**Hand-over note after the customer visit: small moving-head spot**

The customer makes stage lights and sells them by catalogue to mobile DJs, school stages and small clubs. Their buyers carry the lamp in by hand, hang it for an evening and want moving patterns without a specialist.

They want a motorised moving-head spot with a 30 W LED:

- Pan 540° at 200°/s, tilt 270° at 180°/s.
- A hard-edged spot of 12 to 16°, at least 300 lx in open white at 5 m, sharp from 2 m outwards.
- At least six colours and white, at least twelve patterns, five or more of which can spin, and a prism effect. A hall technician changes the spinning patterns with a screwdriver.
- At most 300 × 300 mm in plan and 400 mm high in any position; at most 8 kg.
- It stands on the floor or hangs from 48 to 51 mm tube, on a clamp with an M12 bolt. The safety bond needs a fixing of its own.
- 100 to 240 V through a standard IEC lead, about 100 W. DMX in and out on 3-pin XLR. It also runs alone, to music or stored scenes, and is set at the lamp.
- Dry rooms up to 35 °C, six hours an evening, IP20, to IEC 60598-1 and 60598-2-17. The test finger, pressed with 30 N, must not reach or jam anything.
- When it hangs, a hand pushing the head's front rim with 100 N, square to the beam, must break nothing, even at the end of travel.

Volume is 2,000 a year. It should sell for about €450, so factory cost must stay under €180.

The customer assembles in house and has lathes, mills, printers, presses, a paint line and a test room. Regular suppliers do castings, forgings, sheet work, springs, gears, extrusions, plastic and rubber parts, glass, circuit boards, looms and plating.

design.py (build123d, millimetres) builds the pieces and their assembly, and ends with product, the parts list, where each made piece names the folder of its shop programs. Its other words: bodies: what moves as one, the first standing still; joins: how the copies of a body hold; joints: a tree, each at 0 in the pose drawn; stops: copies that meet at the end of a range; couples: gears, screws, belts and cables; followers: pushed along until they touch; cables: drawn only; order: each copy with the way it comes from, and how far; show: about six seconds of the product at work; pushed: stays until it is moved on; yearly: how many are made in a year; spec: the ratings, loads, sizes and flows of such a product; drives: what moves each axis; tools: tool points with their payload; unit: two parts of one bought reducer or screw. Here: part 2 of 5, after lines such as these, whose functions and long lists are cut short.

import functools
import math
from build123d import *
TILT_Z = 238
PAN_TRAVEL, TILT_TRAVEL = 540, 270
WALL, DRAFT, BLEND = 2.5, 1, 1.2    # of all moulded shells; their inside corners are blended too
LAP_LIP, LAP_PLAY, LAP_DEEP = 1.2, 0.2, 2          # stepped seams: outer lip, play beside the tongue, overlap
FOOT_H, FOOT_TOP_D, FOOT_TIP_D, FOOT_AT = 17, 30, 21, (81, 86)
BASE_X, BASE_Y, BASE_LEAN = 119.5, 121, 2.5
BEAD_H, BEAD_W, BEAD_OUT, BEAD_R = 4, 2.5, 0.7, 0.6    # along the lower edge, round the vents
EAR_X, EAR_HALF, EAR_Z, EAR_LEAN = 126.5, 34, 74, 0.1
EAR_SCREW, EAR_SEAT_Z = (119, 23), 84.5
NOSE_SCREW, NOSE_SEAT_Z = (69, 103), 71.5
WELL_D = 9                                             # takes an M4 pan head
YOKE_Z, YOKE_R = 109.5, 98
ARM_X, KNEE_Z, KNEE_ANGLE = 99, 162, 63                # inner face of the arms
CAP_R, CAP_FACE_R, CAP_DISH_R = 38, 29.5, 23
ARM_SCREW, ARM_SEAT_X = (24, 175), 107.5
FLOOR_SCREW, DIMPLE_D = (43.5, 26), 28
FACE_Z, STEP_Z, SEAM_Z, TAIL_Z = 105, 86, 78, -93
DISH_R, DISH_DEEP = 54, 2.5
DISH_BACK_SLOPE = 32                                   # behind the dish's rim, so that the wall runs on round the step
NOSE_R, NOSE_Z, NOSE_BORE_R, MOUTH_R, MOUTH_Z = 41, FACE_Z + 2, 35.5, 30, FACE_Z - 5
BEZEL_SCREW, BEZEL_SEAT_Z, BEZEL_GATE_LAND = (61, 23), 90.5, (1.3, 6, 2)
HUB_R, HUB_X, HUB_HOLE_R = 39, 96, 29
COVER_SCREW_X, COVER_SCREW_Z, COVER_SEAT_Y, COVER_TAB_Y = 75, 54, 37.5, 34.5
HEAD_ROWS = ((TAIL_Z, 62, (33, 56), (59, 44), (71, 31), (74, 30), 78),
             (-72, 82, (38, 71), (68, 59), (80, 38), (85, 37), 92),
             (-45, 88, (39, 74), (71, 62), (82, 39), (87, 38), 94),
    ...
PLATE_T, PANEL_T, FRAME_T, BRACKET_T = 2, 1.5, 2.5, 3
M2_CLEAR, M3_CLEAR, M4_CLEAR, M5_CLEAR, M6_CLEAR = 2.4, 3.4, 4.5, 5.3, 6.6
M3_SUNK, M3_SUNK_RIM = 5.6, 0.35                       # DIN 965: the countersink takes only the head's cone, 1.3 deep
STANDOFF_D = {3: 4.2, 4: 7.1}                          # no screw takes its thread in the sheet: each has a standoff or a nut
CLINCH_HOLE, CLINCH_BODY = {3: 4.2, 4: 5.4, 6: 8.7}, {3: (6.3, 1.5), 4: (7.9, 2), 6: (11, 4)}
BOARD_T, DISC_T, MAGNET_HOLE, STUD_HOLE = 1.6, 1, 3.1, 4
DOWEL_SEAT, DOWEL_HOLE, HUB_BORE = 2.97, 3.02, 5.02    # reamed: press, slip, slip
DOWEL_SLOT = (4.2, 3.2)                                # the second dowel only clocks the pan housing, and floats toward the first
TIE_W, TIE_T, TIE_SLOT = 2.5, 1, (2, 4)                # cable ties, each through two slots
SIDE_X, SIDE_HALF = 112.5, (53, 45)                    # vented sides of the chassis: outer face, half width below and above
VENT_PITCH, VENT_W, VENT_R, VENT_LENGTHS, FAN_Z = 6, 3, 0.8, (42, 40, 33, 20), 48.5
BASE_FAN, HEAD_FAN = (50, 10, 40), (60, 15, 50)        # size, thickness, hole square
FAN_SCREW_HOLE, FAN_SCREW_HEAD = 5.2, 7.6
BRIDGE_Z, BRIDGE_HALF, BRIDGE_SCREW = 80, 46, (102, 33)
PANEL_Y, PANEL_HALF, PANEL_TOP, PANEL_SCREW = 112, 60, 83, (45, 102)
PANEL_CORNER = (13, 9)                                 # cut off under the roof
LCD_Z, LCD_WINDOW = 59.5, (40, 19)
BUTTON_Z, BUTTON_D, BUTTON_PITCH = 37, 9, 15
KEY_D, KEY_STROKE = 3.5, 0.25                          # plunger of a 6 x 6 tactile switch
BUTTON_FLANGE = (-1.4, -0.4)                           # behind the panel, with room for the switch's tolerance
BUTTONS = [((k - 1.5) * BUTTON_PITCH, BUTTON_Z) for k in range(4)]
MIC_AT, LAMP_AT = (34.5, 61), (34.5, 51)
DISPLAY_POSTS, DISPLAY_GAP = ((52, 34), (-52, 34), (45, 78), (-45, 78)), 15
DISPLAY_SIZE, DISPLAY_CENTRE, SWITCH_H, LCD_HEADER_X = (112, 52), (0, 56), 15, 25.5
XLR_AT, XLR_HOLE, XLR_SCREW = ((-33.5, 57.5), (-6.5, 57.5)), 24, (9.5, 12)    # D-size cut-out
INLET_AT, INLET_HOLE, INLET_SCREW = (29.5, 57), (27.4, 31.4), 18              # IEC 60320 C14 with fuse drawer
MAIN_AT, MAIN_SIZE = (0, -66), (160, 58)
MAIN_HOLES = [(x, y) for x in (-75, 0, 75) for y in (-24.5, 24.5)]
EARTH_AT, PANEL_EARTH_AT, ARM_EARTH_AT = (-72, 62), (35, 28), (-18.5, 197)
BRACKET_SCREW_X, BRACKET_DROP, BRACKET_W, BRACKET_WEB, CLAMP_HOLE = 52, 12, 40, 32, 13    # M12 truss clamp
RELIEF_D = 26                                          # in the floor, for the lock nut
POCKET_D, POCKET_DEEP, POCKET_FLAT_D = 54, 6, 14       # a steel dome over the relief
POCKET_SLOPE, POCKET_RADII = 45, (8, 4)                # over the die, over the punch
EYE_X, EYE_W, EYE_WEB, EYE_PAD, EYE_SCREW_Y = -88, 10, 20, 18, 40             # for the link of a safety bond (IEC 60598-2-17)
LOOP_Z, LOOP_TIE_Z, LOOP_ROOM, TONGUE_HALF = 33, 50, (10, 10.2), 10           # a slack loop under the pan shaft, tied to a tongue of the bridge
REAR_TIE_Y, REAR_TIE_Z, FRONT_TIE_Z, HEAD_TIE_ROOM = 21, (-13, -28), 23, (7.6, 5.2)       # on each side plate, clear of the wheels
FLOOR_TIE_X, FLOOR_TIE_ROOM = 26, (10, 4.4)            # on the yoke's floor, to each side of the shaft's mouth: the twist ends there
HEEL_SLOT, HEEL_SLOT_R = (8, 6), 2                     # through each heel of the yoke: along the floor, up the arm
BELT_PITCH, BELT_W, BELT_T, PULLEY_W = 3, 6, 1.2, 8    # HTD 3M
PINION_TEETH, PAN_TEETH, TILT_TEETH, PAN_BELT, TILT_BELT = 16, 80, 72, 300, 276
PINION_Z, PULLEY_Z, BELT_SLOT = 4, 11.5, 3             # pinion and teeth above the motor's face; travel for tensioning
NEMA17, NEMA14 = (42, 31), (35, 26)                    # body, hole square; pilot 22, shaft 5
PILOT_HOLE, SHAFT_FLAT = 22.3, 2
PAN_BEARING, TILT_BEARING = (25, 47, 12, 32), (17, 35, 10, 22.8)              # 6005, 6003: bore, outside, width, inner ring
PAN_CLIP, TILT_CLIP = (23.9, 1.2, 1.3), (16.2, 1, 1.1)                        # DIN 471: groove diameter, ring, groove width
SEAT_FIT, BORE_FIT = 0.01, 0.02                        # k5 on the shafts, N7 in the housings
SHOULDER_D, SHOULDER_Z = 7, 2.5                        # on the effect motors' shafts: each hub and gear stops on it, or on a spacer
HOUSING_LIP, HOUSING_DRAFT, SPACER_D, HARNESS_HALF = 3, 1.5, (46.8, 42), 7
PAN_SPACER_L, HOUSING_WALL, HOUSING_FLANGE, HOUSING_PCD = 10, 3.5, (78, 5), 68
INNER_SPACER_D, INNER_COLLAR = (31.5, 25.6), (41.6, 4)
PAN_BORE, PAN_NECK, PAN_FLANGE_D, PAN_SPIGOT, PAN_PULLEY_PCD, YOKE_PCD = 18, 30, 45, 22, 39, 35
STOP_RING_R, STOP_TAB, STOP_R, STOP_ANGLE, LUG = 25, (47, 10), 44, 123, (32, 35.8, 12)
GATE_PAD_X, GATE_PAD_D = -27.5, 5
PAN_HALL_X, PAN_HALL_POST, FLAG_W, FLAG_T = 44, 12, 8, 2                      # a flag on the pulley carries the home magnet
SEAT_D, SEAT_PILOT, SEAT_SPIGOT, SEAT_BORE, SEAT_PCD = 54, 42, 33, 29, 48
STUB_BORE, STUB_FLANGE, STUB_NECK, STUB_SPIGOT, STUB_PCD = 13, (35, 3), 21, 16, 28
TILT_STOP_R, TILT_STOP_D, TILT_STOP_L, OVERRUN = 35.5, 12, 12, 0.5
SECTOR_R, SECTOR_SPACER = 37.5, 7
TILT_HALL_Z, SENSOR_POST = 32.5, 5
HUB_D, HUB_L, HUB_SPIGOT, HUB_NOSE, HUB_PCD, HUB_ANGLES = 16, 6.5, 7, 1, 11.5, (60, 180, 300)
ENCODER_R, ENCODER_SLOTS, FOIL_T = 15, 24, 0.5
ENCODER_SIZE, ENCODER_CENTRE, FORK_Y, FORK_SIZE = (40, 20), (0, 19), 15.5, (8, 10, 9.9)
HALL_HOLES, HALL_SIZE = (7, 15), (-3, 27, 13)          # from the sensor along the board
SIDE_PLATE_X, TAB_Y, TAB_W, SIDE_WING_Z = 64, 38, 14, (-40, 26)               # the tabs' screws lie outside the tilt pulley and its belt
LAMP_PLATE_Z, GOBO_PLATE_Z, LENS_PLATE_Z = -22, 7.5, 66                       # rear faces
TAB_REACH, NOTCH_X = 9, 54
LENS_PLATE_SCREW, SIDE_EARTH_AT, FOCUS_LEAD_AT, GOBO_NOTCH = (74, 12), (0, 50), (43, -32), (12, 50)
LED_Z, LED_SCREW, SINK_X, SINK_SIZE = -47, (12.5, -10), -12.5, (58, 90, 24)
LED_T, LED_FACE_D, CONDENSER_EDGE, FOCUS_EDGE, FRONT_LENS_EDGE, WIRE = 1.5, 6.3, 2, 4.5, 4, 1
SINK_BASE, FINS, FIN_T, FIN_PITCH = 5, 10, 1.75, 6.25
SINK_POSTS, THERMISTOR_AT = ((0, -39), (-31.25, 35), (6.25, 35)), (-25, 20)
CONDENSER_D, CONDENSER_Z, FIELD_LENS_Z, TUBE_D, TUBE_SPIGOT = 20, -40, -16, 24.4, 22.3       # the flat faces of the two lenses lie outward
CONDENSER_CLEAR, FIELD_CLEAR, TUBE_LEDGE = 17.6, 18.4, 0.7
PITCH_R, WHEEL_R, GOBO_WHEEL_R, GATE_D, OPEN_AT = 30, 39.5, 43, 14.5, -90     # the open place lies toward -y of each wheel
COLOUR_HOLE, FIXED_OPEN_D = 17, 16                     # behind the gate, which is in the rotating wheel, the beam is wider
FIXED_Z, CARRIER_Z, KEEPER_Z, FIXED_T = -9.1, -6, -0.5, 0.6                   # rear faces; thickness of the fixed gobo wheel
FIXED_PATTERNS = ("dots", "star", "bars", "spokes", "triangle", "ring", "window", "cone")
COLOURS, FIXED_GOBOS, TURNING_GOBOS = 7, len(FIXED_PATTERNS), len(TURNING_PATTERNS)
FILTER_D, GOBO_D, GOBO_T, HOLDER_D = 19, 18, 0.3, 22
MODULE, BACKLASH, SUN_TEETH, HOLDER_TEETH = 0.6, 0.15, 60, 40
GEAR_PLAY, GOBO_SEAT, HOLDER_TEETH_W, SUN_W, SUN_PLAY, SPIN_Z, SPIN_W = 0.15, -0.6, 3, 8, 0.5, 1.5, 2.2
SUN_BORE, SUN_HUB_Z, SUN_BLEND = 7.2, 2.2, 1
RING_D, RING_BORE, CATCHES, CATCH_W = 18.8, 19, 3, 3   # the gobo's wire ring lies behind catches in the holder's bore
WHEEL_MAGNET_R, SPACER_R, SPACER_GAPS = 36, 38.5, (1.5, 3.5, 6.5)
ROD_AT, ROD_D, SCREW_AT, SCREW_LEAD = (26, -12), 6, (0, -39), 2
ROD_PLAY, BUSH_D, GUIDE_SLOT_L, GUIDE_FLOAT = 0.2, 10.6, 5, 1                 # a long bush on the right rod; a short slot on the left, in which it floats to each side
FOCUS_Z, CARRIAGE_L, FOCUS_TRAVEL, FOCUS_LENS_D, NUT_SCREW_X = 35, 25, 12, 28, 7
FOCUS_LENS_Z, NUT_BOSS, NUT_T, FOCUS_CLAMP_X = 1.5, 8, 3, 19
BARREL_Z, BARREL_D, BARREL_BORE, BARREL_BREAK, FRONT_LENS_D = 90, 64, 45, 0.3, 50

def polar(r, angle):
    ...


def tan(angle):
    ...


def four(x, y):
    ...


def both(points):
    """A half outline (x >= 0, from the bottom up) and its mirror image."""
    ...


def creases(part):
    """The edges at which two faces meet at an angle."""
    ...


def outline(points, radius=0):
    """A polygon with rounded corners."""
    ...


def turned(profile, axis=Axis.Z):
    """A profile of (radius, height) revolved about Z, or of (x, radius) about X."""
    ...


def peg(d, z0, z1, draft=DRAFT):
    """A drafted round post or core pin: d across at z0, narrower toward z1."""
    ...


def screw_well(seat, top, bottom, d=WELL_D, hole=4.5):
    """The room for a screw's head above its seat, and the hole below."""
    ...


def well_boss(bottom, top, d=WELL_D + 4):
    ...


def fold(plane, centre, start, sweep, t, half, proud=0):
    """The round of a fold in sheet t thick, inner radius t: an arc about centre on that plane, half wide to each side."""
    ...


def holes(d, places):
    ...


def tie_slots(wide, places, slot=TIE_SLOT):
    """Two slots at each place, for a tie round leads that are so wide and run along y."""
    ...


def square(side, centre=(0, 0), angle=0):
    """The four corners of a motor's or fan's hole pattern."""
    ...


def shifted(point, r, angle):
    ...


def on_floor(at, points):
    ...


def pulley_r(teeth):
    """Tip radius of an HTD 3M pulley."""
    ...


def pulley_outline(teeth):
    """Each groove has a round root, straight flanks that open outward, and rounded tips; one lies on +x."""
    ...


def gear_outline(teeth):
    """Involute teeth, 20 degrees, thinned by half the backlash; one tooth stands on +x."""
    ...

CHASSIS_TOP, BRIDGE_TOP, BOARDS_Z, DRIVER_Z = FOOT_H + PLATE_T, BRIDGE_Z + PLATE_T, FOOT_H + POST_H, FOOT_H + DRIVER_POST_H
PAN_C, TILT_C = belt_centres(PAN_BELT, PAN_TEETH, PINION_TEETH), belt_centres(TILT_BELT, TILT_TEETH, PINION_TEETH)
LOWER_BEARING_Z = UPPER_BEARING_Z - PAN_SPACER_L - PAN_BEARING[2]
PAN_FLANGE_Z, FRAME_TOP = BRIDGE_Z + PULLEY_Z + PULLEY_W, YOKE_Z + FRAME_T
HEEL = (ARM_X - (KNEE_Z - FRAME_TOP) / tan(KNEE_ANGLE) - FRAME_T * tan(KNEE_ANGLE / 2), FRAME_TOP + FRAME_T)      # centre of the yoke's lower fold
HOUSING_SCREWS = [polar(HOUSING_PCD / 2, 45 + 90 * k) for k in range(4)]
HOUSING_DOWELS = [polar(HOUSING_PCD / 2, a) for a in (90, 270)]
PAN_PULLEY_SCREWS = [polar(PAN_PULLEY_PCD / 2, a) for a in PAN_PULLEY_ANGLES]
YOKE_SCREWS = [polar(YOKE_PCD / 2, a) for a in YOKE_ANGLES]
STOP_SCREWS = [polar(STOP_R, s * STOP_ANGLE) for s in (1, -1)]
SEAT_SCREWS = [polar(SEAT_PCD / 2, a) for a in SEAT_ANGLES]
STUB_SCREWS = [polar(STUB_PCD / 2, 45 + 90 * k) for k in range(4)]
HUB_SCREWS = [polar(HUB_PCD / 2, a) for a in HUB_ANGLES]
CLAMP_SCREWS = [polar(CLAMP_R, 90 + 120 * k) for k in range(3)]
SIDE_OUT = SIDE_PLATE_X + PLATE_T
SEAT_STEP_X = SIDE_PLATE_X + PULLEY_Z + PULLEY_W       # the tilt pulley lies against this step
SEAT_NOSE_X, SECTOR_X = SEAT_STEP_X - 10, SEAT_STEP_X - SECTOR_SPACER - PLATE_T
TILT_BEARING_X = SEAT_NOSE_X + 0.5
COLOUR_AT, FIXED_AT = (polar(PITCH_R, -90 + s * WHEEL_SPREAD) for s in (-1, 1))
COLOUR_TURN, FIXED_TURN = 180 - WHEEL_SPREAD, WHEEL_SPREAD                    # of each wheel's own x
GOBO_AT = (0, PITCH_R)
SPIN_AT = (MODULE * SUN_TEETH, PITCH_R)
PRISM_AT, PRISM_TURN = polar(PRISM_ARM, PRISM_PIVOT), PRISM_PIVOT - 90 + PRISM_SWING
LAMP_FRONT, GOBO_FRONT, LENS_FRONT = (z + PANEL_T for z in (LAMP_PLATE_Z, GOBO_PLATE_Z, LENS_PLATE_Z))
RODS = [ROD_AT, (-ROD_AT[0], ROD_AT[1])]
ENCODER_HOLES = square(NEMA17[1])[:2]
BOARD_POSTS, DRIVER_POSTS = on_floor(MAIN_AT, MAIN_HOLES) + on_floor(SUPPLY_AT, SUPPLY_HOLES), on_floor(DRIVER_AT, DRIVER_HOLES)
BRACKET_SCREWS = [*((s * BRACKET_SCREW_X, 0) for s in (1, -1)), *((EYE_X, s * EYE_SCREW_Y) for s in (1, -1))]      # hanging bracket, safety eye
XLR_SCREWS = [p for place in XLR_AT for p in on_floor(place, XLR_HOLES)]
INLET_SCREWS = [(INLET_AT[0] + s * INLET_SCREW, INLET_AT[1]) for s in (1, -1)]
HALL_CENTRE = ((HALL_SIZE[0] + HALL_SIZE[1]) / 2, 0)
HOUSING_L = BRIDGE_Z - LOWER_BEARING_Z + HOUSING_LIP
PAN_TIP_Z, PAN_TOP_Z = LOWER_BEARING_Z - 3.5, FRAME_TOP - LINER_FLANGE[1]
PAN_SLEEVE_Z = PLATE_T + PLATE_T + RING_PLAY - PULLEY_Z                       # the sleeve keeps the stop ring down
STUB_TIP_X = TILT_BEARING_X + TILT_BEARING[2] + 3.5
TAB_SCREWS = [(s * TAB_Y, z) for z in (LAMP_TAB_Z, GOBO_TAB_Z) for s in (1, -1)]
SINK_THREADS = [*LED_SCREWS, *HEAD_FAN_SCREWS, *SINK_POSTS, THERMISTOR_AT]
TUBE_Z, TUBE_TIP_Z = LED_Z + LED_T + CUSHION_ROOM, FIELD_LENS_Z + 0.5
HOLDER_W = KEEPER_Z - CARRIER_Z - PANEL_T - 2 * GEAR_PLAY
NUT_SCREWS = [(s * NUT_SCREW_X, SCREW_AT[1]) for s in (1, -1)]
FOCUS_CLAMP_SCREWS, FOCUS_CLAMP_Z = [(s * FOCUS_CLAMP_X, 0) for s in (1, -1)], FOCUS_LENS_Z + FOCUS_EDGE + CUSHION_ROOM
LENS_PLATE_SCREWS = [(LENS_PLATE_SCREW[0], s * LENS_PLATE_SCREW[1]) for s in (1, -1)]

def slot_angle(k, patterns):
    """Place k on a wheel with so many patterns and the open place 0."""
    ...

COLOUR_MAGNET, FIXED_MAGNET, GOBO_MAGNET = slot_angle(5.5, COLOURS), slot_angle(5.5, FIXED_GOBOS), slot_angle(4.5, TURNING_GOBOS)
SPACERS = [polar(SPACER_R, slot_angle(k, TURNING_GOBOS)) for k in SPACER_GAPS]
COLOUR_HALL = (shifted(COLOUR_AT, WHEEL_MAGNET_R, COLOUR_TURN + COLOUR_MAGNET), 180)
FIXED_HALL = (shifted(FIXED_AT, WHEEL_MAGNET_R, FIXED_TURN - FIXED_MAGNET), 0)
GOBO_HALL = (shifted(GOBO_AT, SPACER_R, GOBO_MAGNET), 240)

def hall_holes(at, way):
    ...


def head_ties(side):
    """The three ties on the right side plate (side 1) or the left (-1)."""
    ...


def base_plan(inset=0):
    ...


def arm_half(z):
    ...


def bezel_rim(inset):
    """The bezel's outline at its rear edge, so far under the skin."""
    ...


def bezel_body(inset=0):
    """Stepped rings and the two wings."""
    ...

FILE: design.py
def make_bezel():
    dish = FACE_Z - DISH_DEEP
    with BuildPart() as bezel:
        add(bezel_body())
        fillet([e for e in bezel.edges().group_by(Axis.Z)[-1]], 1)
        with BuildPart(mode=Mode.SUBTRACT) as room:
            add(bezel_body(WALL))
            add(turned([(0, MOUTH_Z), (DISH_R, MOUTH_Z), (DISH_R + (FACE_Z - MOUTH_Z) / tan(DISH_BACK_SLOPE), FACE_Z), (0, FACE_Z)]), mode=Mode.SUBTRACT)
            fillet([e for e in creases(room.part) if e.bounding_box().min.Z > MOUTH_Z + 0.1], BEAD_R)   # behind the dish, where the groove is too narrow for more
            with Locations(*four(*BEZEL_SCREW)):
                add(well_boss(BEZEL_SEAT_Z - WALL, FACE_Z), mode=Mode.SUBTRACT)
            with Locations(*CLAMP_SCREWS):                                # posts for the lens clamp
                add(peg(6.5, MOUTH_Z + 1, BARREL_Z, 0.5), mode=Mode.SUBTRACT)
        add(turned([(0, dish), (DISH_R - 0.3, dish), (DISH_R, FACE_Z + 1), (0, FACE_Z + 1)]), mode=Mode.SUBTRACT)
        add(turned([(0, dish - 1), (NOSE_R + 0.5, dish - 1), (NOSE_R, NOSE_Z), (0, NOSE_Z)]))           # lens ring
        add(turned([(0, MOUTH_Z - 1), (MOUTH_R, MOUTH_Z - 1), (MOUTH_R, MOUTH_Z + 1), (NOSE_BORE_R, NOSE_Z), (0, NOSE_Z)]), mode=Mode.SUBTRACT)
        with BuildPart(mode=Mode.SUBTRACT) as groove:                     # cored from behind
            add(turned([(MOUTH_R + 3.5, MOUTH_Z), (NOSE_R - 1.7, MOUTH_Z), (NOSE_R - 2, NOSE_Z - 2.3), (NOSE_BORE_R + 1.4, NOSE_Z - 2.3)]))
            fillet(groove.edges().group_by(Axis.Z)[-1], BLEND)
        with Locations(*four(*BEZEL_SCREW)):
            add(screw_well(BEZEL_SEAT_Z, FACE_Z + 1, BEZEL_SEAT_Z - WALL, WELL_D - 0.4), mode=Mode.SUBTRACT)
        with Locations(*CLAMP_SCREWS):
            add(peg(2.3, BARREL_Z, MOUTH_Z - 0.5, 0.5), mode=Mode.SUBTRACT)
        rim = bezel.faces().sort_by(Axis.Z)[0]
        with BuildPart():                                                 # tongue into the covers, which keeps the light in
            extrude(rim, amount=LAP_DEEP)
            extrude(bezel_rim(LAP_LIP + LAP_PLAY), amount=2 * LAP_DEEP, both=True, mode=Mode.INTERSECT)
        with Locations((-HEAD_ROWS[-1][-1] - 0.1, 0, SEAM_Z)):            # land for the gate, which faces the left arm
            Box(*BEZEL_GATE_LAND, align=(Align.MIN, Align.CENTER, Align.MIN))
    return bezel.part


# ================================================================ base, inside
def make_chassis():
    """Floor and both vented sides, with a flange on each for the bridge."""
    t, edge = PLATE_T, SIDE_X - 2 * PLATE_T
    low, high = FOOT_H + 2 * t, BRIDGE_Z - 2 * t
    with BuildPart() as chassis:
        with BuildSketch(Plane.YZ.offset(SIDE_X - t)):
            add(outline(both([(SIDE_HALF[0], low), (SIDE_HALF[0], 33), (SIDE_HALF[1], high - 4), (SIDE_HALF[1], high)])))
            for k, length in enumerate(VENT_LENGTHS):
                with Locations(*((s * (k + 0.5) * VENT_PITCH, FAN_Z) for s in (1, -1))):
                    RectangleRounded(VENT_W, length, VENT_R, mode=Mode.SUBTRACT)
        extrude(amount=t)
        add(fold(Plane.XZ, (edge, low), -90, 90, t, SIDE_HALF[0]))
        add(fold(Plane.XZ, (edge, high), 0, 90, t, SIDE_HALF[1]))
        with BuildSketch(Plane.XY.offset(BRIDGE_Z - t)):
            add(outline([(edge, -SIDE_HALF[1]), (edge, SIDE_HALF[1]), (edge - 13.5, SIDE_HALF[1]), (edge - 13.5, -SIDE_HALF[1])]))
            add(holes(CLINCH_HOLE[4], [BRIDGE_SCREW, (BRIDGE_SCREW[0], -BRIDGE_SCREW[1])]), mode=Mode.SUBTRACT)
        extrude(amount=t)
        mirror(about=Plane.YZ)
        with BuildSketch(Plane.XY.offset(FOOT_H)):
            add(base_plan(WALL + 0.6))
            Rectangle(2 * edge, 2 * BASE_Y, mode=Mode.INTERSECT)
            for d, places in ((CLINCH_HOLE[4], four(*FOOT_AT)), (M4_CLEAR, four(*NOSE_SCREW)), (M3_CLEAR, four(*PANEL_SCREW)),
                              (STANDOFF_D[3], BOARD_POSTS + DRIVER_POSTS), (CLINCH_HOLE[6], BRACKET_SCREWS), (STUD_HOLE, [EARTH_AT]), (RELIEF_D, [(0, 0)])):
                add(holes(d, places), mode=Mode.SUBTRACT)
        extrude(amount=t)
        with Locations(Plane.YZ.offset(SIDE_X)):
            with Locations(*square(BASE_FAN[2], (0, FAN_Z))):
                CounterSinkHole(FAN_SCREW_HOLE / 2, FAN_SCREW_HEAD / 2, t + 1, 90)
    return chassis.part


def make_bridge():
    """Carries the pan bearings and the pan motor; its tongues take the screws of the shells' ears."""
    t, fold_x = PLATE_T, SIDE_X - 8
    tongue = (EAR_X - 4.5, EAR_SCREW[1] + 4.5)
    with BuildPart() as bridge:
        with BuildSketch(Plane.XY.offset(BRIDGE_Z)):
            RectangleRounded(2 * (SIDE_X - 3), 2 * BRIDGE_HALF, 4)
            RectangleRounded(2 * tongue[0] + 1.6, 2 * tongue[1], 4.5)
            for d, places in ((PAN_BEARING[1] - 4, [(0, 0)]), (CLINCH_HOLE[4], STOP_SCREWS), (STUD_HOLE, HOUSING_SCREWS), (DOWEL_HOLE, HOUSING_DOWELS[:1]),
                              (M4_CLEAR, four(*BRIDGE_SCREW) + four(*EAR_SCREW)), (STANDOFF_D[3], hall_holes((PAN_HALL_X, 0), 0))):
                add(holes(d, places), mode=Mode.SUBTRACT)
            with Locations(HOUSING_DOWELS[1]):
                SlotOverall(*DOWEL_SLOT, rotation=90, mode=Mode.SUBTRACT)
            add(motor_slots((-PAN_C, 0)), mode=Mode.SUBTRACT)
        extrude(amount=t)
        for s in (1, -1):
            add(fold(Plane.YZ, (s * BRIDGE_HALF, BRIDGE_Z - t), 90, -s * 90, t, fold_x))
            with Locations((0, s * (BRIDGE_HALF + 1.5 * t), BRIDGE_Z - t)):
                Box(2 * fold_x, t, 9, align=(Align.CENTER, Align.CENTER, Align.MAX))
        with BuildSketch(Plane.XZ.offset(BRIDGE_HALF + t)):               # the harness is tied to this tongue
            add(outline(both([(TONGUE_HALF, LOOP_TIE_Z - 5), (TONGUE_HALF, BRIDGE_Z - t)]), 2))
            add(tie_slots(LOOP_ROOM[0], [(0, LOOP_TIE_Z)]), mode=Mode.SUBTRACT)
        extrude(amount=t)
    return bridge.part


def motor_slots(at):
    """NEMA 17 face on slots along x, to tension the belt."""
    with BuildSketch() as sketch:
        with Locations(at):
            SlotCenterToCenter(BELT_SLOT, PILOT_HOLE)
        with Locations(*square(NEMA17[1], at)):
            SlotCenterToCenter(BELT_SLOT, M3_CLEAR)
    return sketch.sketch


def panel(openings):
    """An angle that stands behind a shell's window."""
    t, low = PANEL_T, CHASSIS_TOP + 2 * PANEL_T
    with BuildPart() as part:
        with BuildSketch(Plane.XZ.offset(PANEL_Y - t)):
            add(outline(both([(PANEL_HALF, low), (PANEL_HALF, PANEL_TOP - PANEL_CORNER[1]), (PANEL_HALF - PANEL_CORNER[0], PANEL_TOP)])))
            add(openings, mode=Mode.SUBTRACT)
        extrude(amount=t)
        add(fold(Plane.YZ, (2 * t - PANEL_Y, low), 180, 90, t, PANEL_HALF))
        with BuildSketch(Plane.XY.offset(CHASSIS_TOP)):
            add(outline(both([(PANEL_HALF, 2 * t - PANEL_Y), (PANEL_HALF, 6 - PANEL_SCREW[1])])))
            add(holes(CLINCH_HOLE[3], [(s * PANEL_SCREW[0], -PANEL_SCREW[1]) for s in (1, -1)]), mode=Mode.SUBTRACT)
        extrude(amount=t)
    return part.part


def make_front_panel():
    with BuildSketch() as openings:
        with Locations((0, LCD_Z)):
            RectangleRounded(*LCD_WINDOW, 0.8)
        for d, places in ((BUTTON_D + 0.4, BUTTONS), (4.4, [MIC_AT, LAMP_AT]), (STANDOFF_D[3], DISPLAY_POSTS)):
            add(holes(d, places))
    return panel(openings.sketch)


def make_rear_panel():
    with BuildSketch() as openings:
        with Locations(INLET_AT):
            RectangleRounded(*INLET_HOLE, 2)
        add(holes(XLR_HOLE, XLR_AT))
        add(holes(M3_CLEAR, XLR_SCREWS + INLET_SCREWS))
        add(holes(STUD_HOLE, [PANEL_EARTH_AT]))
    return panel(openings.sketch)


def hat_strap(width, web, screw, pad, bolt=0):
    """A low hat between the feet, along x; each wing ends in a pad round its screw."""
    t, angle = BRACKET_T, 45
    low = FOOT_H - t - BRACKET_DROP
    slant = (BRACKET_DROP - 3 * t * (1 - math.cos(math.radians(angle)))) / math.sin(math.radians(angle))
    first = (web / 2, low + 2 * t)
    start = shifted(first, 2 * t, angle - 90)
    second = shifted(shifted(start, slant, angle), t, angle - 90)
    with BuildPart() as strap:
        add(fold(Plane.XZ, first, -90, angle, t, width / 2))
        with BuildSketch(Plane.XZ):
            with Locations(start):
                Rectangle(slant, t, rotation=angle, align=Align.MIN)
        extrude(amount=width / 2, both=True)
        add(fold(Plane.XZ, second, 90, angle, t, width / 2))
        with BuildSketch(Plane.XY.offset(FOOT_H - t)):
            add(outline([(second[0], -width / 2), (screw, -width / 2), (screw, width / 2), (second[0], width / 2)]))
            with Locations((screw, 0)):
                RectangleRounded(22, pad, 4)
                Circle(M6_CLEAR / 2, mode=Mode.SUBTRACT)
        extrude(amount=t)
        mirror(about=Plane.YZ)
        with BuildSketch(Plane.XY.offset(low)):
            Rectangle(web, width)
            if bolt:
                Circle(bolt / 2, mode=Mode.SUBTRACT)
        extrude(amount=t)
    return strap.part


def make_hanging_bracket():
    """Takes the truss clamp's bolt."""
    return hat_strap(BRACKET_W, BRACKET_WEB, BRACKET_SCREW_X, BRACKET_W, CLAMP_HOLE)


def make_safety_eye():
    """A safety bond's link closes round its waist, outside the base and apart from the hanging bracket."""
    return hat_strap(EYE_W, EYE_WEB, EYE_SCREW_Y, EYE_PAD)


def pocket_dome(t, rim, base):
    """All between the height base and the face that lies t over the pocket's underside, out to the radius rim."""
    die, punch = POCKET_RADII[0] + PLATE_T - t, POCKET_RADII[1] + t
    slant = (POCKET_DEEP - (die + punch) * (1 - math.cos(math.radians(POCKET_SLOPE)))) / math.sin(math.radians(POCKET_SLOPE))
    with BuildPart() as dome:
        with BuildSketch(Plane.XZ):
            with BuildLine():
                crown = CenterArc((POCKET_FLAT_D / 2, POCKET_DEEP - POCKET_RADII[1]), punch, 90, -POCKET_SLOPE)
                wall = PolarLine(crown @ 1, slant, -POCKET_SLOPE)
                foot = JernArc(wall @ 1, wall % 1, die, POCKET_SLOPE)
                Polyline(foot @ 1, (rim, t), (rim, base), (0, base), (0, POCKET_DEEP + t), crown @ 0)
            make_face()
        revolve(axis=Axis.Z)
    return dome.part


def make_clamp_pocket():
    """Welded over the relief in the chassis: the clamp's stud ends in it, and meets steel if it is too long. z = 0 lies on the chassis."""
    with BuildPart() as pocket:
        add(pocket_dome(PLATE_T, POCKET_D / 2, 0))
        add(pocket_dome(0, POCKET_D, -1), mode=Mode.SUBTRACT)
    return pocket.part


def make_button():
    """z = 0 on the back of the panel, which traps it on its switch's plunger."""
    r, seat, bore, (back, front) = BUTTON_D / 2, SWITCH_H + PANEL_T - DISPLAY_GAP, KEY_D / 2 + 0.1, BUTTON_FLANGE
    with BuildPart() as button:
        add(turned([(0, seat), (bore, seat), (bore, back + 0.3), (bore + 0.3, back), (r + 0.9, back), (r + 0.9, front), (r, front), (r - 0.1, 3), (0, 3)]))
        fillet(button.edges().group_by(Axis.Z)[-1], 0.6)
    return button.part


def board(size, centre, screws):
    with BuildPart() as part:
        with BuildSketch():
            with Locations(centre):
                RectangleRounded(*size, 1.5)
            add(holes(3.2, screws), mode=Mode.SUBTRACT)
        extrude(amount=BOARD_T)
    return part.part


def make_main_board():
    return board(MAIN_SIZE, (0, 0), MAIN_HOLES)


def make_display_board():
    return board(DISPLAY_SIZE, DISPLAY_CENTRE, DISPLAY_POSTS)


def make_encoder_board():
    return board(ENCODER_SIZE, ENCODER_CENTRE, ENCODER_HOLES)


def make_hall_board():
    return board((HALL_SIZE[1] - HALL_SIZE[0], HALL_SIZE[2]), HALL_CENTRE, hall_holes((0, 0), 0))


# ================================================================ pan joint
def housing_body(bore, stock=0):
    """z = 0 is the flange's face, under the bridge. bore: its corners, down to the lip; stock: on the flange's face and rim."""
    rim, flange, lip = HOUSING_FLANGE[0] / 2 + stock, HOUSING_FLANGE[1], PAN_BEARING[1] / 2 - 2.5
    foot = PAN_BEARING[1] / 2 + HOUSING_WALL - 0.5
    root = foot + (HOUSING_L - flange) * tan(HOUSING_DRAFT)
    with BuildPart() as body:
        add(turned([(lip, -HOUSING_L), (foot, -HOUSING_L), (root, -flange), (rim - stock / 2, -flange), (rim, stock), *bore, (lip, bore[-1][1])]))
        fillet([e for e in body.edges().filter_by(GeomType.CIRCLE) if abs(e.radius - root) < 0.01], 1.2)
    return body.part


def make_pan_housing():
    bore = (PAN_BEARING[1] - BORE_FIT) / 2
    with BuildPart() as housing:
        add(housing_body([(bore + 0.6, 0), (bore, -0.6), (bore, HOUSING_LIP - HOUSING_L)]))
        with Locations(*HOUSING_SCREWS):
            Hole(M4_CLEAR / 2, HOUSING_FLANGE[1])
        with Locations(*HOUSING_DOWELS):
            Hole(DOWEL_SEAT / 2, HOUSING_FLANGE[1])
    return housing.part


def make_bearing_spacer():
    outer, inner = SPACER_D[0] / 2, SPACER_D[1] / 2
    with BuildPart() as spacer:
        add(turned([(inner, 0), (outer, 0), (outer, PAN_SPACER_L), (inner, PAN_SPACER_L)]))
        chamfer(spacer.edges().filter_by(GeomType.CIRCLE).group_by(SortBy.RADIUS)[-1].sort_by(Axis.Z)[-1], 0.4)
    return spacer.part


def make_inner_spacer():
    """Backs the upper inner ring while the shaft is pressed in; its collar centres it in the outer spacer."""
    outer, inner, collar, step = INNER_SPACER_D[0] / 2, INNER_SPACER_D[1] / 2, INNER_COLLAR[0] / 2, (PAN_SPACER_L - INNER_COLLAR[1]) / 2
    return turned([(inner, 0), (outer, 0), (outer, step), (collar, step), (collar, PAN_SPACER_L - step), (outer, PAN_SPACER_L - step), (outer, PAN_SPACER_L),
                   (inner + 0.5, PAN_SPACER_L), (inner, PAN_SPACER_L - 0.5)])


def make_pan_shaft():
    r, neck, flange, bore, spigot = (PAN_BEARING[0] + SEAT_FIT) / 2, PAN_NECK / 2, PAN_FLANGE_D / 2, PAN_BORE / 2, PAN_SPIGOT / 2
    groove = (LOWER_BEARING_Z - PAN_CLIP[2], LOWER_BEARING_Z)
    with BuildPart() as shaft:
        add(turned([(bore + 1, PAN_TIP_Z), (r - 1, PAN_TIP_Z), (r, PAN_TIP_Z + 1), (r, groove[0]), (PAN_CLIP[0] / 2, groove[0]), (PAN_CLIP[0] / 2, groove[1]),
                    (r, groove[1]), (r, BRIDGE_Z), (neck - 0.5, BRIDGE_Z), (neck, BRIDGE_Z + 0.5), (neck, PAN_FLANGE_Z), (flange, PAN_FLANGE_Z), (flange, YOKE_Z),
                    (spigot, YOKE_Z), (spigot, PAN_TOP_Z - 0.5), (spigot - 0.5, PAN_TOP_Z), (bore + 0.8, PAN_TOP_Z), (bore, PAN_TOP_Z - 0.8), (bore, PAN_TIP_Z + 1)]))
        with Locations((0, 0, YOKE_Z)):
            for d, places in ((4, YOKE_SCREWS), (3, PAN_PULLEY_SCREWS)):
                with Locations(*places):
                    Hole(d / 2, YOKE_Z - PAN_FLANGE_Z)
    return shaft.part


def pulley(teeth, bore, screws):
    """A toothed rim on a web; the web's outer face is at z = PULLEY_W."""
    rim = pulley_r(teeth) - 3.5
    with BuildPart() as wheel:
        with BuildSketch():
            add(pulley_outline(teeth))
        extrude(amount=PULLEY_W)
        add(peg(2 * rim, 0, PULLEY_W - WALL), mode=Mode.SUBTRACT)
        with Locations((0, 0, PULLEY_W)):
            Hole(bore / 2, PULLEY_W)
            with Locations(*screws):
                Hole(M3_CLEAR / 2, PULLEY_W)
    return wheel.part


def make_pan_pulley():
    bore, web = PAN_NECK / 2 + 0.05, PULLEY_W - WALL
    with BuildPart() as wheel:
        add(pulley(PAN_TEETH, 2 * bore, PAN_PULLEY_SCREWS))
        add(turned([(bore + 0.15, PAN_SLEEVE_Z), (bore + 1.35, PAN_SLEEVE_Z), (bore + 1.5, web), (bore, web)]))
        for z, less in ((web, 0), (PAN_SLEEVE_Z - PLATE_T, 0.3)):         # lug that drags the stop ring
            with BuildSketch(Plane.XY.offset(z)):
                with Locations((-(LUG[0] + LUG[1]) / 2, 0)):
                    Rectangle(LUG[1] - LUG[0] - less, LUG[2] - less)
        loft()
        with BuildSketch(Plane.XY.offset(PULLEY_W)):                      # flag for the home magnet, and a pad for the gate
            SlotCenterPoint((pulley_r(PAN_TEETH) + 2, 0), (PAN_HALL_X, 0), FLAG_W)
            add(holes(MAGNET_HOLE, [(PAN_HALL_X, 0)]), mode=Mode.SUBTRACT)
            add(holes(GATE_PAD_D, [(GATE_PAD_X, 0)]))
        extrude(amount=FLAG_T)
    return wheel.part


def make_stop_ring():
    with BuildPart() as ring:
        with BuildSketch() as shape:
            Circle(STOP_RING_R)
            RectangleRounded(STOP_TAB[0] + 1, STOP_TAB[1], 1, align=(Align.MIN, Align.CENTER))
            Circle(PAN_NECK / 2 + 0.2, mode=Mode.SUBTRACT)
        extrude(amount=PLATE_T)
    return ring.part


def make_hub():
    """z = 0 is the face that carries the wheel; the set screw lies on +x."""
    bore, spigot = HUB_BORE / 2, HUB_SPIGOT / 2
    with BuildPart() as hub:
        add(turned([(bore, -HUB_L), (HUB_D / 2, -HUB_L), (HUB_D / 2, 0), (spigot, 0), (spigot, HUB_NOSE - 0.3), (spigot - 0.3, HUB_NOSE), (bore + 0.3, HUB_NOSE),
                    (bore, HUB_NOSE - 0.3)]))
        with Locations(*HUB_SCREWS):
            Hole(1, HUB_L)
        with BuildSketch(Plane.YZ):
            add(holes(3, [(0, -HUB_L / 2)]))
        extrude(amount=HUB_D, mode=Mode.SUBTRACT)
    return hub.part


def hub_holes():
    with BuildSketch() as sketch:
        Circle(HUB_SPIGOT / 2 + 0.05)
        add(holes(M2_CLEAR - 0.2, HUB_SCREWS))
    return sketch.sketch


def make_encoder_disc():
    with BuildPart() as disc:
        with BuildSketch():
            Circle(ENCODER_R)
            add(hub_holes(), mode=Mode.SUBTRACT)
            with PolarLocations(ENCODER_R - 2.7, ENCODER_SLOTS):
                SlotOverall(3.4, 1.5, mode=Mode.SUBTRACT)
        extrude(amount=FOIL_T)
    return disc.part


# ================================================================ yoke and tilt joint
def shin_plane():
    """The outer face of the frame's slanted part, from the heel up."""
    (x, z), up = shifted(HEEL, 2 * FRAME_T, KNEE_ANGLE - 90), polar(1, KNEE_ANGLE)
    return Plane((x, 0, z), x_dir=(0, -1, 0), z_dir=(-up[1], 0, up[0]))


def make_yoke_frame():
    """One strip, folded four times; each arm ends in a slot into which a tilt seat drops."""
    t, half = FRAME_T, lambda z: round(arm_half(z) - WALL - 0.4, 1)
    knee = (ARM_X - t, KNEE_Z + t * tan(45 - KNEE_ANGLE / 2))
    with BuildPart() as frame:
        add(fold(Plane.XZ, HEEL, -90, KNEE_ANGLE, t, half(HEEL[1])))
        Box(2 * ARM_X, 2 * HARNESS_HALF, 2 * KNEE_Z, mode=Mode.SUBTRACT)                     # the harness passes through the fold
        with BuildSketch(shin_plane()):
            add(outline(both([(half(HEEL[1]), 0), (half(knee[1]), math.dist(HEEL, knee))])))
            RectangleRounded(2 * HARNESS_HALF, 2 * HEEL_SLOT[1], HEEL_SLOT_R, mode=Mode.SUBTRACT)
        extrude(amount=t)
        add(fold(Plane.XZ, knee, KNEE_ANGLE - 90, 90 - KNEE_ANGLE, t, half(knee[1])))
        with BuildSketch(Plane.YZ.offset(ARM_X)):
            add(outline(both([(half(knee[1]), knee[1]), (half(TILT_Z), TILT_Z)])))
            with Locations((0, TILT_Z)):
                Circle(CAP_R - WALL - 0.8)
                with Locations((0, CAP_R / 2)):
                    SlotCenterToCenter(CAP_R, SEAT_SPIGOT + 0.2, rotation=90, mode=Mode.SUBTRACT)
            add(holes(M3_CLEAR, on_floor((0, TILT_Z), SEAT_SCREWS)), mode=Mode.SUBTRACT)
            add(holes(STANDOFF_D[4], [(s * ARM_SCREW[0], ARM_SCREW[1]) for s in (1, -1)]), mode=Mode.SUBTRACT)
        extrude(amount=t)
        mirror(about=Plane.YZ)
        with BuildSketch(Plane.YZ.rotated((0, 0, 180)).offset(ARM_X)):    # earth stud in the left arm
            add(holes(STUD_HOLE, [ARM_EARTH_AT]))
        extrude(amount=t, mode=Mode.SUBTRACT)
        with BuildSketch(Plane.XY.offset(YOKE_Z)):
            Rectangle(2 * HEEL[0], 2 * half(HEEL[1]))
            with Locations((HEEL[0], 0), (-HEEL[0], 0)):
                RectangleRounded(2 * HEEL_SLOT[0], 2 * HARNESS_HALF, HEEL_SLOT_R, mode=Mode.SUBTRACT)
            add(tie_slots(FLOOR_TIE_ROOM[0], [(0, s * FLOOR_TIE_X) for s in (1, -1)], (t, TIE_SLOT[1])).rotate(Axis.Z, 90), mode=Mode.SUBTRACT)
            for d, places in ((PAN_SPIGOT + 0.2, [(0, 0)]), (M4_CLEAR, YOKE_SCREWS), (STANDOFF_D[4], four(*FLOOR_SCREW))):
                add(holes(d, places), mode=Mode.SUBTRACT)
        extrude(amount=t)
    return frame.part


def make_tilt_seat():
    """z is the distance from the middle of the yoke."""
    outer, pilot, spigot, bore, seat = SEAT_D / 2, SEAT_PILOT / 2, SEAT_SPIGOT / 2, SEAT_BORE / 2, (TILT_BEARING[1] - BORE_FIT) / 2
    shoulder, tip = TILT_BEARING_X + TILT_BEARING[2], ARM_X + FRAME_T
    with BuildPart() as part:
        add(turned([(seat + 0.5, SEAT_NOSE_X), (pilot - 0.5, SEAT_NOSE_X), (pilot, SEAT_NOSE_X + 0.5), (pilot, SEAT_STEP_X), (outer, SEAT_STEP_X), (outer, ARM_X),
                    (spigot, ARM_X), (spigot, tip - 0.5), (spigot - 0.5, tip), (bore, tip), (bore, shoulder), (seat, shoulder), (seat, SEAT_NOSE_X + 0.5)]))
        with Locations((0, 0, ARM_X)):
            with Locations(*SEAT_SCREWS):
                Hole(1.5, ARM_X - SEAT_STEP_X)
    return part.part

def make_tilt_stub():
    """z is the distance from the middle of the head."""
    r, bore, neck, flange, spigot = (TILT_BEARING[0] + SEAT_FIT) / 2, STUB_BORE / 2, STUB_NECK / 2, STUB_FLANGE[0] / 2, STUB_SPIGOT / 2
    top, groove = SIDE_OUT + STUB_FLANGE[1], TILT_BEARING_X + TILT_BEARING[2]
    with BuildPart() as stub:
        add(turned([(bore + 0.6, SIDE_PLATE_X), (spigot - 0.4, SIDE_PLATE_X), (spigot, SIDE_PLATE_X + 0.4), (spigot, SIDE_OUT), (flange, SIDE_OUT), (flange, top), (neck, top),
                    (neck, TILT_BEARING_X), (r, TILT_BEARING_X), (r, groove), (TILT_CLIP[0] / 2, groove), (TILT_CLIP[0] / 2, groove + TILT_CLIP[2]), (r, groove + TILT_CLIP[2]),
                    (r, STUB_TIP_X - 0.8), (r - 0.8, STUB_TIP_X), (bore + 0.6, STUB_TIP_X), (bore, STUB_TIP_X - 0.6), (bore, SIDE_PLATE_X + 0.6)]))
        with Locations((0, 0, top)):
            with Locations(*STUB_SCREWS):
                Hole(1.5, STUB_FLANGE[1])
    return stub.part


def make_tilt_pulley():
    return pulley(TILT_TEETH, SEAT_PILOT + 0.1, SEAT_SCREWS)


def make_stop_sector():
    """On the left seat; the head's stop post meets its flanks just past each end of travel."""
    flank = 180 - TILT_TRAVEL / 2 - OVERRUN - math.degrees(math.asin(TILT_STOP_D / 2 / TILT_STOP_R))
    with BuildPart() as sector:
        with BuildSketch():
            Circle(SECTOR_R)
            add(outline([(0, 0), polar(2 * HUB_R, 90 - flank), polar(2 * HUB_R, 90 + flank)]), mode=Mode.INTERSECT)
            Circle(SEAT_D / 2 + 1.5)
            for d, places in ((SEAT_PILOT + 0.2, [(0, 0)]), (M3_CLEAR, SEAT_SCREWS), (MAGNET_HOLE, [(0, TILT_HALL_Z)])):
                add(holes(d, places), mode=Mode.SUBTRACT)
        extrude(amount=PLATE_T)
    return sector.part


# ================================================================ head frame
def make_side_plate():
    """Both sides are one piece: the right carries the tilt motor, the left the stop post, the home sensor and the earth stud."""
    t, half = PLATE_T, COVER_TAB_Y - 2 * PLATE_T
    tail, nose, reach, ear = -TILT_C - 22, LENS_PLATE_Z - 2 * t, COVER_SCREW_X + 5, 6
    with BuildPart() as plate:
        with BuildSketch(Plane.YZ.offset(SIDE_PLATE_X)):
            add(outline(both([(half - 9, tail), (half, tail + 9), (half, nose)])))
            add(outline(both([(TAB_Y + TAB_W / 2, z) for z in SIDE_WING_Z]), 4))
            add(tie_slots(HEAD_TIE_ROOM[0], sorted({*head_ties(1), *head_ties(-1)})), mode=Mode.SUBTRACT)
            for d, places in ((STUB_SPIGOT + 0.2, [(0, 0)]), (M5_CLEAR, [(0, -TILT_STOP_R)]), (STUD_HOLE, [SIDE_EARTH_AT]), (M3_CLEAR, TAB_SCREWS),
                              (STANDOFF_D[3], hall_holes((0, TILT_HALL_Z), 0))):
                add(holes(d, places), mode=Mode.SUBTRACT)
            add(motor_slots((-TILT_C, 0)).rotate(Axis.Z, 90), mode=Mode.SUBTRACT)
        extrude(amount=t)
        with Locations(*(Pos(SIDE_PLATE_X, y, z) * Rot(0, -90, 0) for y, z in STUB_SCREWS)):      # countersunk, as wheels and leads pass over the screws
            CounterSinkHole(M3_CLEAR / 2, M3_SUNK / 2, t, 90)
        add(fold(Plane.XZ, (SIDE_OUT + t, nose), 90, 90, t, 18))          # flange for the lens plate
        with BuildSketch(Plane.XY.offset(LENS_PLATE_Z - t)):
            add(outline([(SIDE_OUT + t, -18), (reach, -18), (reach, 18), (SIDE_OUT + t, 18)]))
            add(holes(CLINCH_HOLE[3], LENS_PLATE_SCREWS), mode=Mode.SUBTRACT)
        extrude(amount=t)
        for s in (1, -1):                                                 # ears for the covers
            for z in (COVER_SCREW_Z, -COVER_SCREW_Z):
                add(fold(Plane.XY.offset(z), (SIDE_OUT + t, s * half), 180, -s * 90, t, ear))
                with BuildSketch(Plane.XZ.offset(-s * (COVER_TAB_Y - t / 2))):
                    add(outline([(SIDE_OUT + t, z - ear), (reach, z - ear), (reach, z + ear), (SIDE_OUT + t, z + ear)]))
                    add(holes(CLINCH_HOLE[3], [(COVER_SCREW_X, z)]), mode=Mode.SUBTRACT)
                extrude(amount=t / 2, both=True)
    return plate.part


def cross_plate(z, way, below, above, openings):
    """A plate across the beam with four tabs, folded forward (way 1) or back (-1), and a notch for the harness on each side."""
    t, edge = PANEL_T, SIDE_PLATE_X - 2 * PANEL_T
    near, far = TAB_Y - TAB_W / 2, TAB_Y + TAB_W / 2
    root = z + t / 2 + way * 1.5 * t
    with BuildPart() as plate:
        with BuildSketch(Plane.XY.offset(z)):
            add(outline(both([*below, (edge, -far), (edge, -near), (NOTCH_X, -near), (NOTCH_X, near), (edge, near), (edge, far), *above])))
            add(openings, mode=Mode.SUBTRACT)
        extrude(amount=t)
        for x, y in four(1, TAB_Y):
            add(fold(Plane.XZ.offset(-y), (x * edge, root), -way * 90, x * way * 90, t, TAB_W / 2))
            with BuildSketch(Plane.YZ.offset(x * (SIDE_PLATE_X - t / 2))):
                tip = root + way * (TAB_REACH + 3.5)
                add(outline([(y - TAB_W / 2, root), (y + TAB_W / 2, root), (y + TAB_W / 2, tip), (y - TAB_W / 2, tip)]))
                add(holes(CLINCH_HOLE[3], [(y, root + way * (TAB_REACH - t))]), mode=Mode.SUBTRACT)
            extrude(amount=t / 2, both=True)
    return plate.part


def motor_holes(at, angle=0):
    """NEMA 14 face."""
    with BuildSketch() as sketch:
        add(holes(PILOT_HOLE, [at]))
        add(holes(M3_CLEAR, square(NEMA14[1], at, angle)))
    return sketch.sketch


def make_lamp_plate():
    with BuildSketch() as openings:
        Circle(TUBE_SPIGOT / 2 + 0.1)
        add(motor_holes(COLOUR_AT, COLOUR_TURN))
        add(motor_holes(FIXED_AT, FIXED_TURN))
        add(holes(M3_CLEAR, SINK_POSTS))
        add(holes(CLINCH_HOLE[3], hall_holes(*COLOUR_HALL)))
        add(holes(STANDOFF_D[3], hall_holes(*FIXED_HALL)))
    return cross_plate(LAMP_PLATE_Z, -1, [(48, -61), (58, -49)], [], openings.sketch)


def make_gobo_plate():
    """The gobos are changed through the notch in its upper edge."""
    with BuildSketch() as openings:
        Circle(11)
        add(motor_holes(GOBO_AT))
        add(motor_holes(SPIN_AT))
        add(holes(M3_CLEAR, RODS))
        add(holes(CLINCH_HOLE[3], hall_holes(*GOBO_HALL)))
    return cross_plate(GOBO_PLATE_Z, 1, [], [(55, 49), (36, 60), (GOBO_NOTCH[0], 60), GOBO_NOTCH], openings.sketch)


def make_lens_plate():
    with BuildPart() as plate:
        with BuildSketch(Plane.XY.offset(LENS_PLATE_Z)):
            add(outline(both([(22, -59), (56, -38), (69, -30), (79, -17), (79, 17), (69, 30), (56, 44)]), 3))
            Circle(18, mode=Mode.SUBTRACT)
            add(motor_holes(SCREW_AT), mode=Mode.SUBTRACT)
            add(motor_holes(PRISM_AT), mode=Mode.SUBTRACT)
            for d, places in ((M3_CLEAR, RODS + four(*LENS_PLATE_SCREW)), (STANDOFF_D[4], four(*BEZEL_SCREW))):
                add(holes(d, places), mode=Mode.SUBTRACT)
            with Locations(shifted(FOCUS_LEAD_AT, 10, -58)):              # the focus motor's lead is laid in from the edge
                SlotCenterToCenter(20, 10, rotation=-58, mode=Mode.SUBTRACT)
        extrude(amount=PANEL_T)
    return plate.part


# ================================================================ light engine
def sink_section():
    """Corners of the extrusion, across its middle and down from the LED's face."""
    points = [(-SINK_SIZE[0] / 2, 0)]
    for k in range(FINS):
        x = (k - (FINS - 1) / 2) * FIN_PITCH
        points += [(x - FIN_T / 2, -SINK_BASE)] * (k > 0) + [(x - FIN_T / 2, -SINK_SIZE[2]), (x + FIN_T / 2, -SINK_SIZE[2])] + [(x + FIN_T / 2, -SINK_BASE)] * (k < FINS - 1)
    return [*points, (SINK_SIZE[0] / 2, 0)]


def make_heat_sink():
    with BuildPart() as sink:
        with BuildSketch(Plane.XZ):
            with Locations((SINK_X, 0)):
                add(outline(sink_section()))
        extrude(amount=SINK_SIZE[1] / 2, both=True)
        with Locations(*SINK_THREADS):
            Hole(1.5, SINK_BASE)
    return sink.part


def make_condenser_tube():
    """A foam washer on the LED's board presses its shoulder against the lamp plate; a lens is bonded into each end with silicone."""
    outer, spigot, bore = TUBE_D / 2, TUBE_SPIGOT / 2, CONDENSER_D / 2 + 0.05
    rear, front = CONDENSER_Z + CONDENSER_EDGE, FIELD_LENS_Z - CONDENSER_EDGE
    return turned([(bore + 0.3, TUBE_Z), (outer, TUBE_Z), (outer, LAMP_PLATE_Z), (spigot, LAMP_PLATE_Z), (spigot, TUBE_TIP_Z - 0.3), (spigot - 0.3, TUBE_TIP_Z),
                   (bore + 0.3, TUBE_TIP_Z), (bore, TUBE_TIP_Z - 0.3), (bore, front), (bore - TUBE_LEDGE, front), (bore - TUBE_LEDGE, rear), (bore, rear), (bore, TUBE_Z + 0.3)])


# ================================================================ effect wheels
def slots(patterns):
    return [polar(PITCH_R, slot_angle(k, patterns)) for k in range(patterns + 1)]


def make_colour_wheel():
    with BuildPart() as wheel:
        with BuildSketch():
            Circle(WHEEL_R)
            add(hub_holes(), mode=Mode.SUBTRACT)
            add(holes(COLOUR_HOLE, slots(COLOURS)), mode=Mode.SUBTRACT)
            add(holes(MAGNET_HOLE, [polar(WHEEL_MAGNET_R, COLOUR_MAGNET)]), mode=Mode.SUBTRACT)
        extrude(amount=DISC_T)
    return wheel.part


def star(points, outer, inner):
    return outline([polar(inner if k % 2 else outer, 180 * k / points) for k in range(2 * points)], 0.3)


def gobo_pattern(name):
    """The openings of one pattern, within the gate."""
    r = GATE_D / 2
    with BuildSketch() as pattern:
        if name in ("dots", "cone", "trio"):
            count, d = {"dots": (6, 3.2), "cone": (10, 2.2), "trio": (3, 5.2)}[name]
            with PolarLocations(r - d / 2, count):
                Circle(d / 2)
            if name == "dots":
                Circle(d / 2)
        elif name in ("star", "sparkle"):
            add(star(*{"star": (5, r, 3), "sparkle": (4, r, 2.4)}[name]))
        elif name in ("spokes", "fan", "petals"):
            count, size, lean = {"spokes": (8, (4.4, 1.4), 0), "fan": (5, (5.4, 1.8), 35), "petals": (5, (5, 2.8), 0)}[name]
            with PolarLocations(r - size[0] / 2, count):
                SlotOverall(*size, rotation=lean)
        elif name == "bars":
            for k in range(-2, 3):
                with Locations((0, 2.7 * k)):
                    SlotOverall(2 * math.sqrt(r * r - (2.7 * k) ** 2), 1.5)
        elif name == "line":
            SlotOverall(2 * r, 2)
        elif name == "triangle":
            add(outline([polar(r, 120 * k) for k in range(3)], 0.4))
        elif name == "window":
            with GridLocations(5.6, 5.6, 2, 2):
                RectangleRounded(4.4, 4.4, 0.4)
        elif name == "ring":
            for k in range(3):
                SlotArc(Edge.make_three_point_arc(*(polar(r - 1, 120 * k + a) for a in (0, 42, 84))), 2)
        elif name == "spiral":
            for k in range(7):
                with Locations(polar(2.4 + 0.5 * k, 62 * k)):
                    Circle(0.7 + 0.15 * k)
    return pattern.sketch


def make_fixed_gobo_wheel():
    with BuildPart() as wheel:
        with BuildSketch():
            Circle(WHEEL_R)
            add(hub_holes(), mode=Mode.SUBTRACT)
            add(holes(FIXED_OPEN_D, slots(FIXED_GOBOS)[:1]), mode=Mode.SUBTRACT)
            add(holes(MAGNET_HOLE, [polar(WHEEL_MAGNET_R, FIXED_MAGNET)]), mode=Mode.SUBTRACT)
            for k, name in enumerate(FIXED_PATTERNS, 1):
                with Locations(Rot(0, 0, slot_angle(k, FIXED_GOBOS)) * Pos(PITCH_R, 0)):
                    add(gobo_pattern(name), mode=Mode.SUBTRACT)
        extrude(amount=FIXED_T)
    return wheel.part


def gobo(name):
    with BuildPart() as disc:
        with BuildSketch():
            Circle(GOBO_D / 2)
            add(gobo_pattern(name), mode=Mode.SUBTRACT)
        extrude(amount=GOBO_T)
    return disc.part


def make_gobo_trio():
    return gobo("trio")


def make_gobo_sparkle():
    return gobo("sparkle")


def make_gobo_fan():
    return gobo("fan")


def make_gobo_line():
    return gobo("line")


def make_gobo_spiral():
    return gobo("spiral")


def make_gobo_petals():
    return gobo("petals")


def make_gobo_carrier():
    with BuildPart() as carrier:
        with BuildSketch():
            Circle(GOBO_WHEEL_R)
            add(hub_holes(), mode=Mode.SUBTRACT)
            for d, places in ((GATE_D, slots(TURNING_GOBOS)[:1]), (HOLDER_D, slots(TURNING_GOBOS)[1:])):
                add(holes(d, places), mode=Mode.SUBTRACT)
        extrude(amount=PANEL_T)
        with Locations(*(Pos(place) * Rot(180, 0, 0) for place in SPACERS)):      # countersunk, as the fixed wheel turns behind the screws
            CounterSinkHole(M3_CLEAR / 2, M3_SUNK / 2, PANEL_T, 90)
    return carrier.part


def make_gobo_keeper():
    """Keeps the holders in the carrier; the gobos come out through it."""
    with BuildPart() as keeper:
        with BuildSketch():
            Circle(GOBO_WHEEL_R)
            for d, places in ((MODULE * (SUN_TEETH + 4), [(0, 0)]), (GOBO_D + 1, slots(TURNING_GOBOS)), (STANDOFF_D[3], SPACERS),
                              (MAGNET_HOLE, [polar(SPACER_R, GOBO_MAGNET)])):
                add(holes(d, places), mode=Mode.SUBTRACT)
        extrude(amount=DISC_T)
    return keeper.part


def at_catches(profile):
    """A profile of (radius, height), turned about Z and kept only where the holder's catches are."""
    with BuildPart() as part:
        with BuildSketch():
            with PolarLocations(HOLDER_D / 2, CATCHES, 180 / CATCHES):
                Rectangle(HOLDER_D / 2, CATCH_W)
        extrude(amount=HOLDER_W, both=True)
        add(turned(profile), mode=Mode.INTERSECT)
    return part.part


def make_gobo_holder():
    """z = 0 is the rear face of the gear; the journal behind it runs in the carrier. The catches slope, so that the ring presses the gobo on its seat."""
    tail, seat, bore, ledge = -PANEL_T - 2 * GEAR_PLAY, GOBO_D / 2 + 0.1, RING_BORE / 2, GOBO_SEAT + GOBO_T - 0.05
    slope = lambda r: (r, GOBO_SEAT + GOBO_T + RING_D / 2 + WIRE / math.sqrt(2) - r)       # touches the ring at 45 degrees
    with BuildPart() as holder:
        extrude(gear_outline(HOLDER_TEETH), amount=HOLDER_TEETH_W)
        add(peg(HOLDER_D, HOLDER_TEETH_W, HOLDER_W))
        add(turned([(0, tail), (HOLDER_D / 2 - 0.4, tail), (HOLDER_D / 2 - 0.12, tail + 0.3), (HOLDER_D / 2 - 0.12, 0), (0, 0)]))
        add(turned([(0, tail), (GATE_D / 2, tail), (GATE_D / 2, GOBO_SEAT), (seat, GOBO_SEAT), (seat, ledge), (bore, ledge), (bore, HOLDER_W - 1.3),
                    (bore + 0.1, HOLDER_W), (0, HOLDER_W)]), mode=Mode.SUBTRACT)
        add(at_catches([(0, tail), (bore, tail), (bore, 0), (0, 0)]), mode=Mode.SUBTRACT)      # the mould's core reaches the catches through the seat
        add(at_catches([slope(seat), slope(bore), (bore, HOLDER_W - 1.3), (seat, 1.2)]))
    return holder.part


def make_sun_gear():
    """Runs loose on the gobo wheel's spacer; its hollow clears the hub's screws."""
    rim, bore, nose = MODULE * SUN_TEETH / 2 - 2.6, SUN_BORE / 2, GOBO_FRONT - 2 - CARRIER_Z - PANEL_T - SUN_PLAY
    with BuildPart() as gear:
        extrude(gear_outline(SUN_TEETH), amount=SUN_W)
        add(peg(2 * rim, 0, SUN_W - 2), mode=Mode.SUBTRACT)
        add(turned([(0, SUN_HUB_Z), (bore + 1.75, SUN_HUB_Z), (bore + 1.85, SUN_W - 1), (bore + 1.75, nose), (0, nose)]))
        fillet([e for e in gear.edges().filter_by(GeomType.CIRCLE) if e.is_closed and round(e.arc_center.Z, 1) in (SUN_W - 2, SUN_W)], SUN_BLEND)
        Hole(bore)
    return gear.part


def make_spin_gear():
    """Pressed on the flat and the knurl of its motor's shaft, up to the shoulder."""
    length = GOBO_FRONT - SHOULDER_Z - SPIN_Z
    with BuildPart() as gear:
        extrude(gear_outline(SUN_TEETH), amount=SPIN_W)
        add(peg(9, SPIN_W, length))
        with BuildSketch():
            add(shaft_section(0.02))
        extrude(amount=length, mode=Mode.SUBTRACT)
    return gear.part


def shaft_section(less=0):
    with BuildSketch() as section:
        Circle(2.5 - less)
        with Locations((SHAFT_FLAT - less, 0)):
            Rectangle(2, 6, align=(Align.MIN, Align.CENTER), mode=Mode.SUBTRACT)
    return section.sketch


# ================================================================ focus, prism and front lens
def make_focus_carriage():
    """A web with the lens tube and the seat of the lead nut. The bush alone guides it; the slot only keeps it from turning, whatever the rods' spacing and the heat."""
    bore, bush = FOCUS_LENS_D / 2 + 0.1, (ROD_D + ROD_PLAY) / 2
    with BuildPart() as carriage:
        with BuildSketch():
            add(outline(both([(12, SCREW_AT[1] - 8), (ROD_AT[0] + 7.5, ROD_AT[1] - 2), (ROD_AT[0] + 4, ROD_AT[1] + 7), (8, 8)]), 3))
        extrude(amount=WALL)
        add(peg(2 * bore + 5, 0, FOCUS_CLAMP_Z))
        with Locations(*FOCUS_CLAMP_SCREWS):
            add(peg(5.4, 0, FOCUS_CLAMP_Z))
        with Locations(RODS[0]):
            add(peg(BUSH_D, 0, CARRIAGE_L, 0.7))
        with BuildSketch():
            with Locations(RODS[1]):
                SlotCenterToCenter(2 * GUIDE_FLOAT, BUSH_D)
        extrude(amount=GUIDE_SLOT_L, taper=DRAFT)
        with Locations(*NUT_SCREWS):
            add(peg(5, 0, NUT_BOSS))
        add(turned([(0, 0), (bore - 1.5, 0), (bore - 1.5, FOCUS_LENS_Z), (bore, FOCUS_LENS_Z), (bore, FOCUS_CLAMP_Z - 1.5),
                    (bore + 0.3, FOCUS_CLAMP_Z), (0, FOCUS_CLAMP_Z)]), mode=Mode.SUBTRACT)
        with Locations(RODS[0]):                                          # bush
            add(turned([(0, 0), (bush, 0), (bush, CARRIAGE_L - 0.5), (bush + 0.4, CARRIAGE_L), (0, CARRIAGE_L)]), mode=Mode.SUBTRACT)
        for z, more in ((0, 0), (GUIDE_SLOT_L - 0.5, 0.1), (GUIDE_SLOT_L, 0.9)):      # slot, with draft and a lead-in
            with BuildSketch(Plane.XY.offset(z)):
                with Locations(RODS[1]):
                    SlotCenterToCenter(2 * GUIDE_FLOAT, 2 * bush + more)
        loft(ruled=True, mode=Mode.SUBTRACT)
        with Locations(SCREW_AT):
            Hole(4.1, NUT_BOSS)
        with Locations(*NUT_SCREWS, *FOCUS_CLAMP_SCREWS):
            add(peg(1.8, 0, NUT_BOSS, 0.6), mode=Mode.SUBTRACT)
    return carriage.part


def make_focus_clamp():
    with BuildPart() as clamp:
        with BuildSketch():
            Circle(FOCUS_LENS_D / 2 + 2.5)
            SlotCenterToCenter(2 * FOCUS_CLAMP_X, 7)
            Circle(FOCUS_LENS_D / 2 - 1.4, mode=Mode.SUBTRACT)
            add(holes(M2_CLEAR, FOCUS_CLAMP_SCREWS), mode=Mode.SUBTRACT)
        extrude(amount=FOIL_T)
    return clamp.part
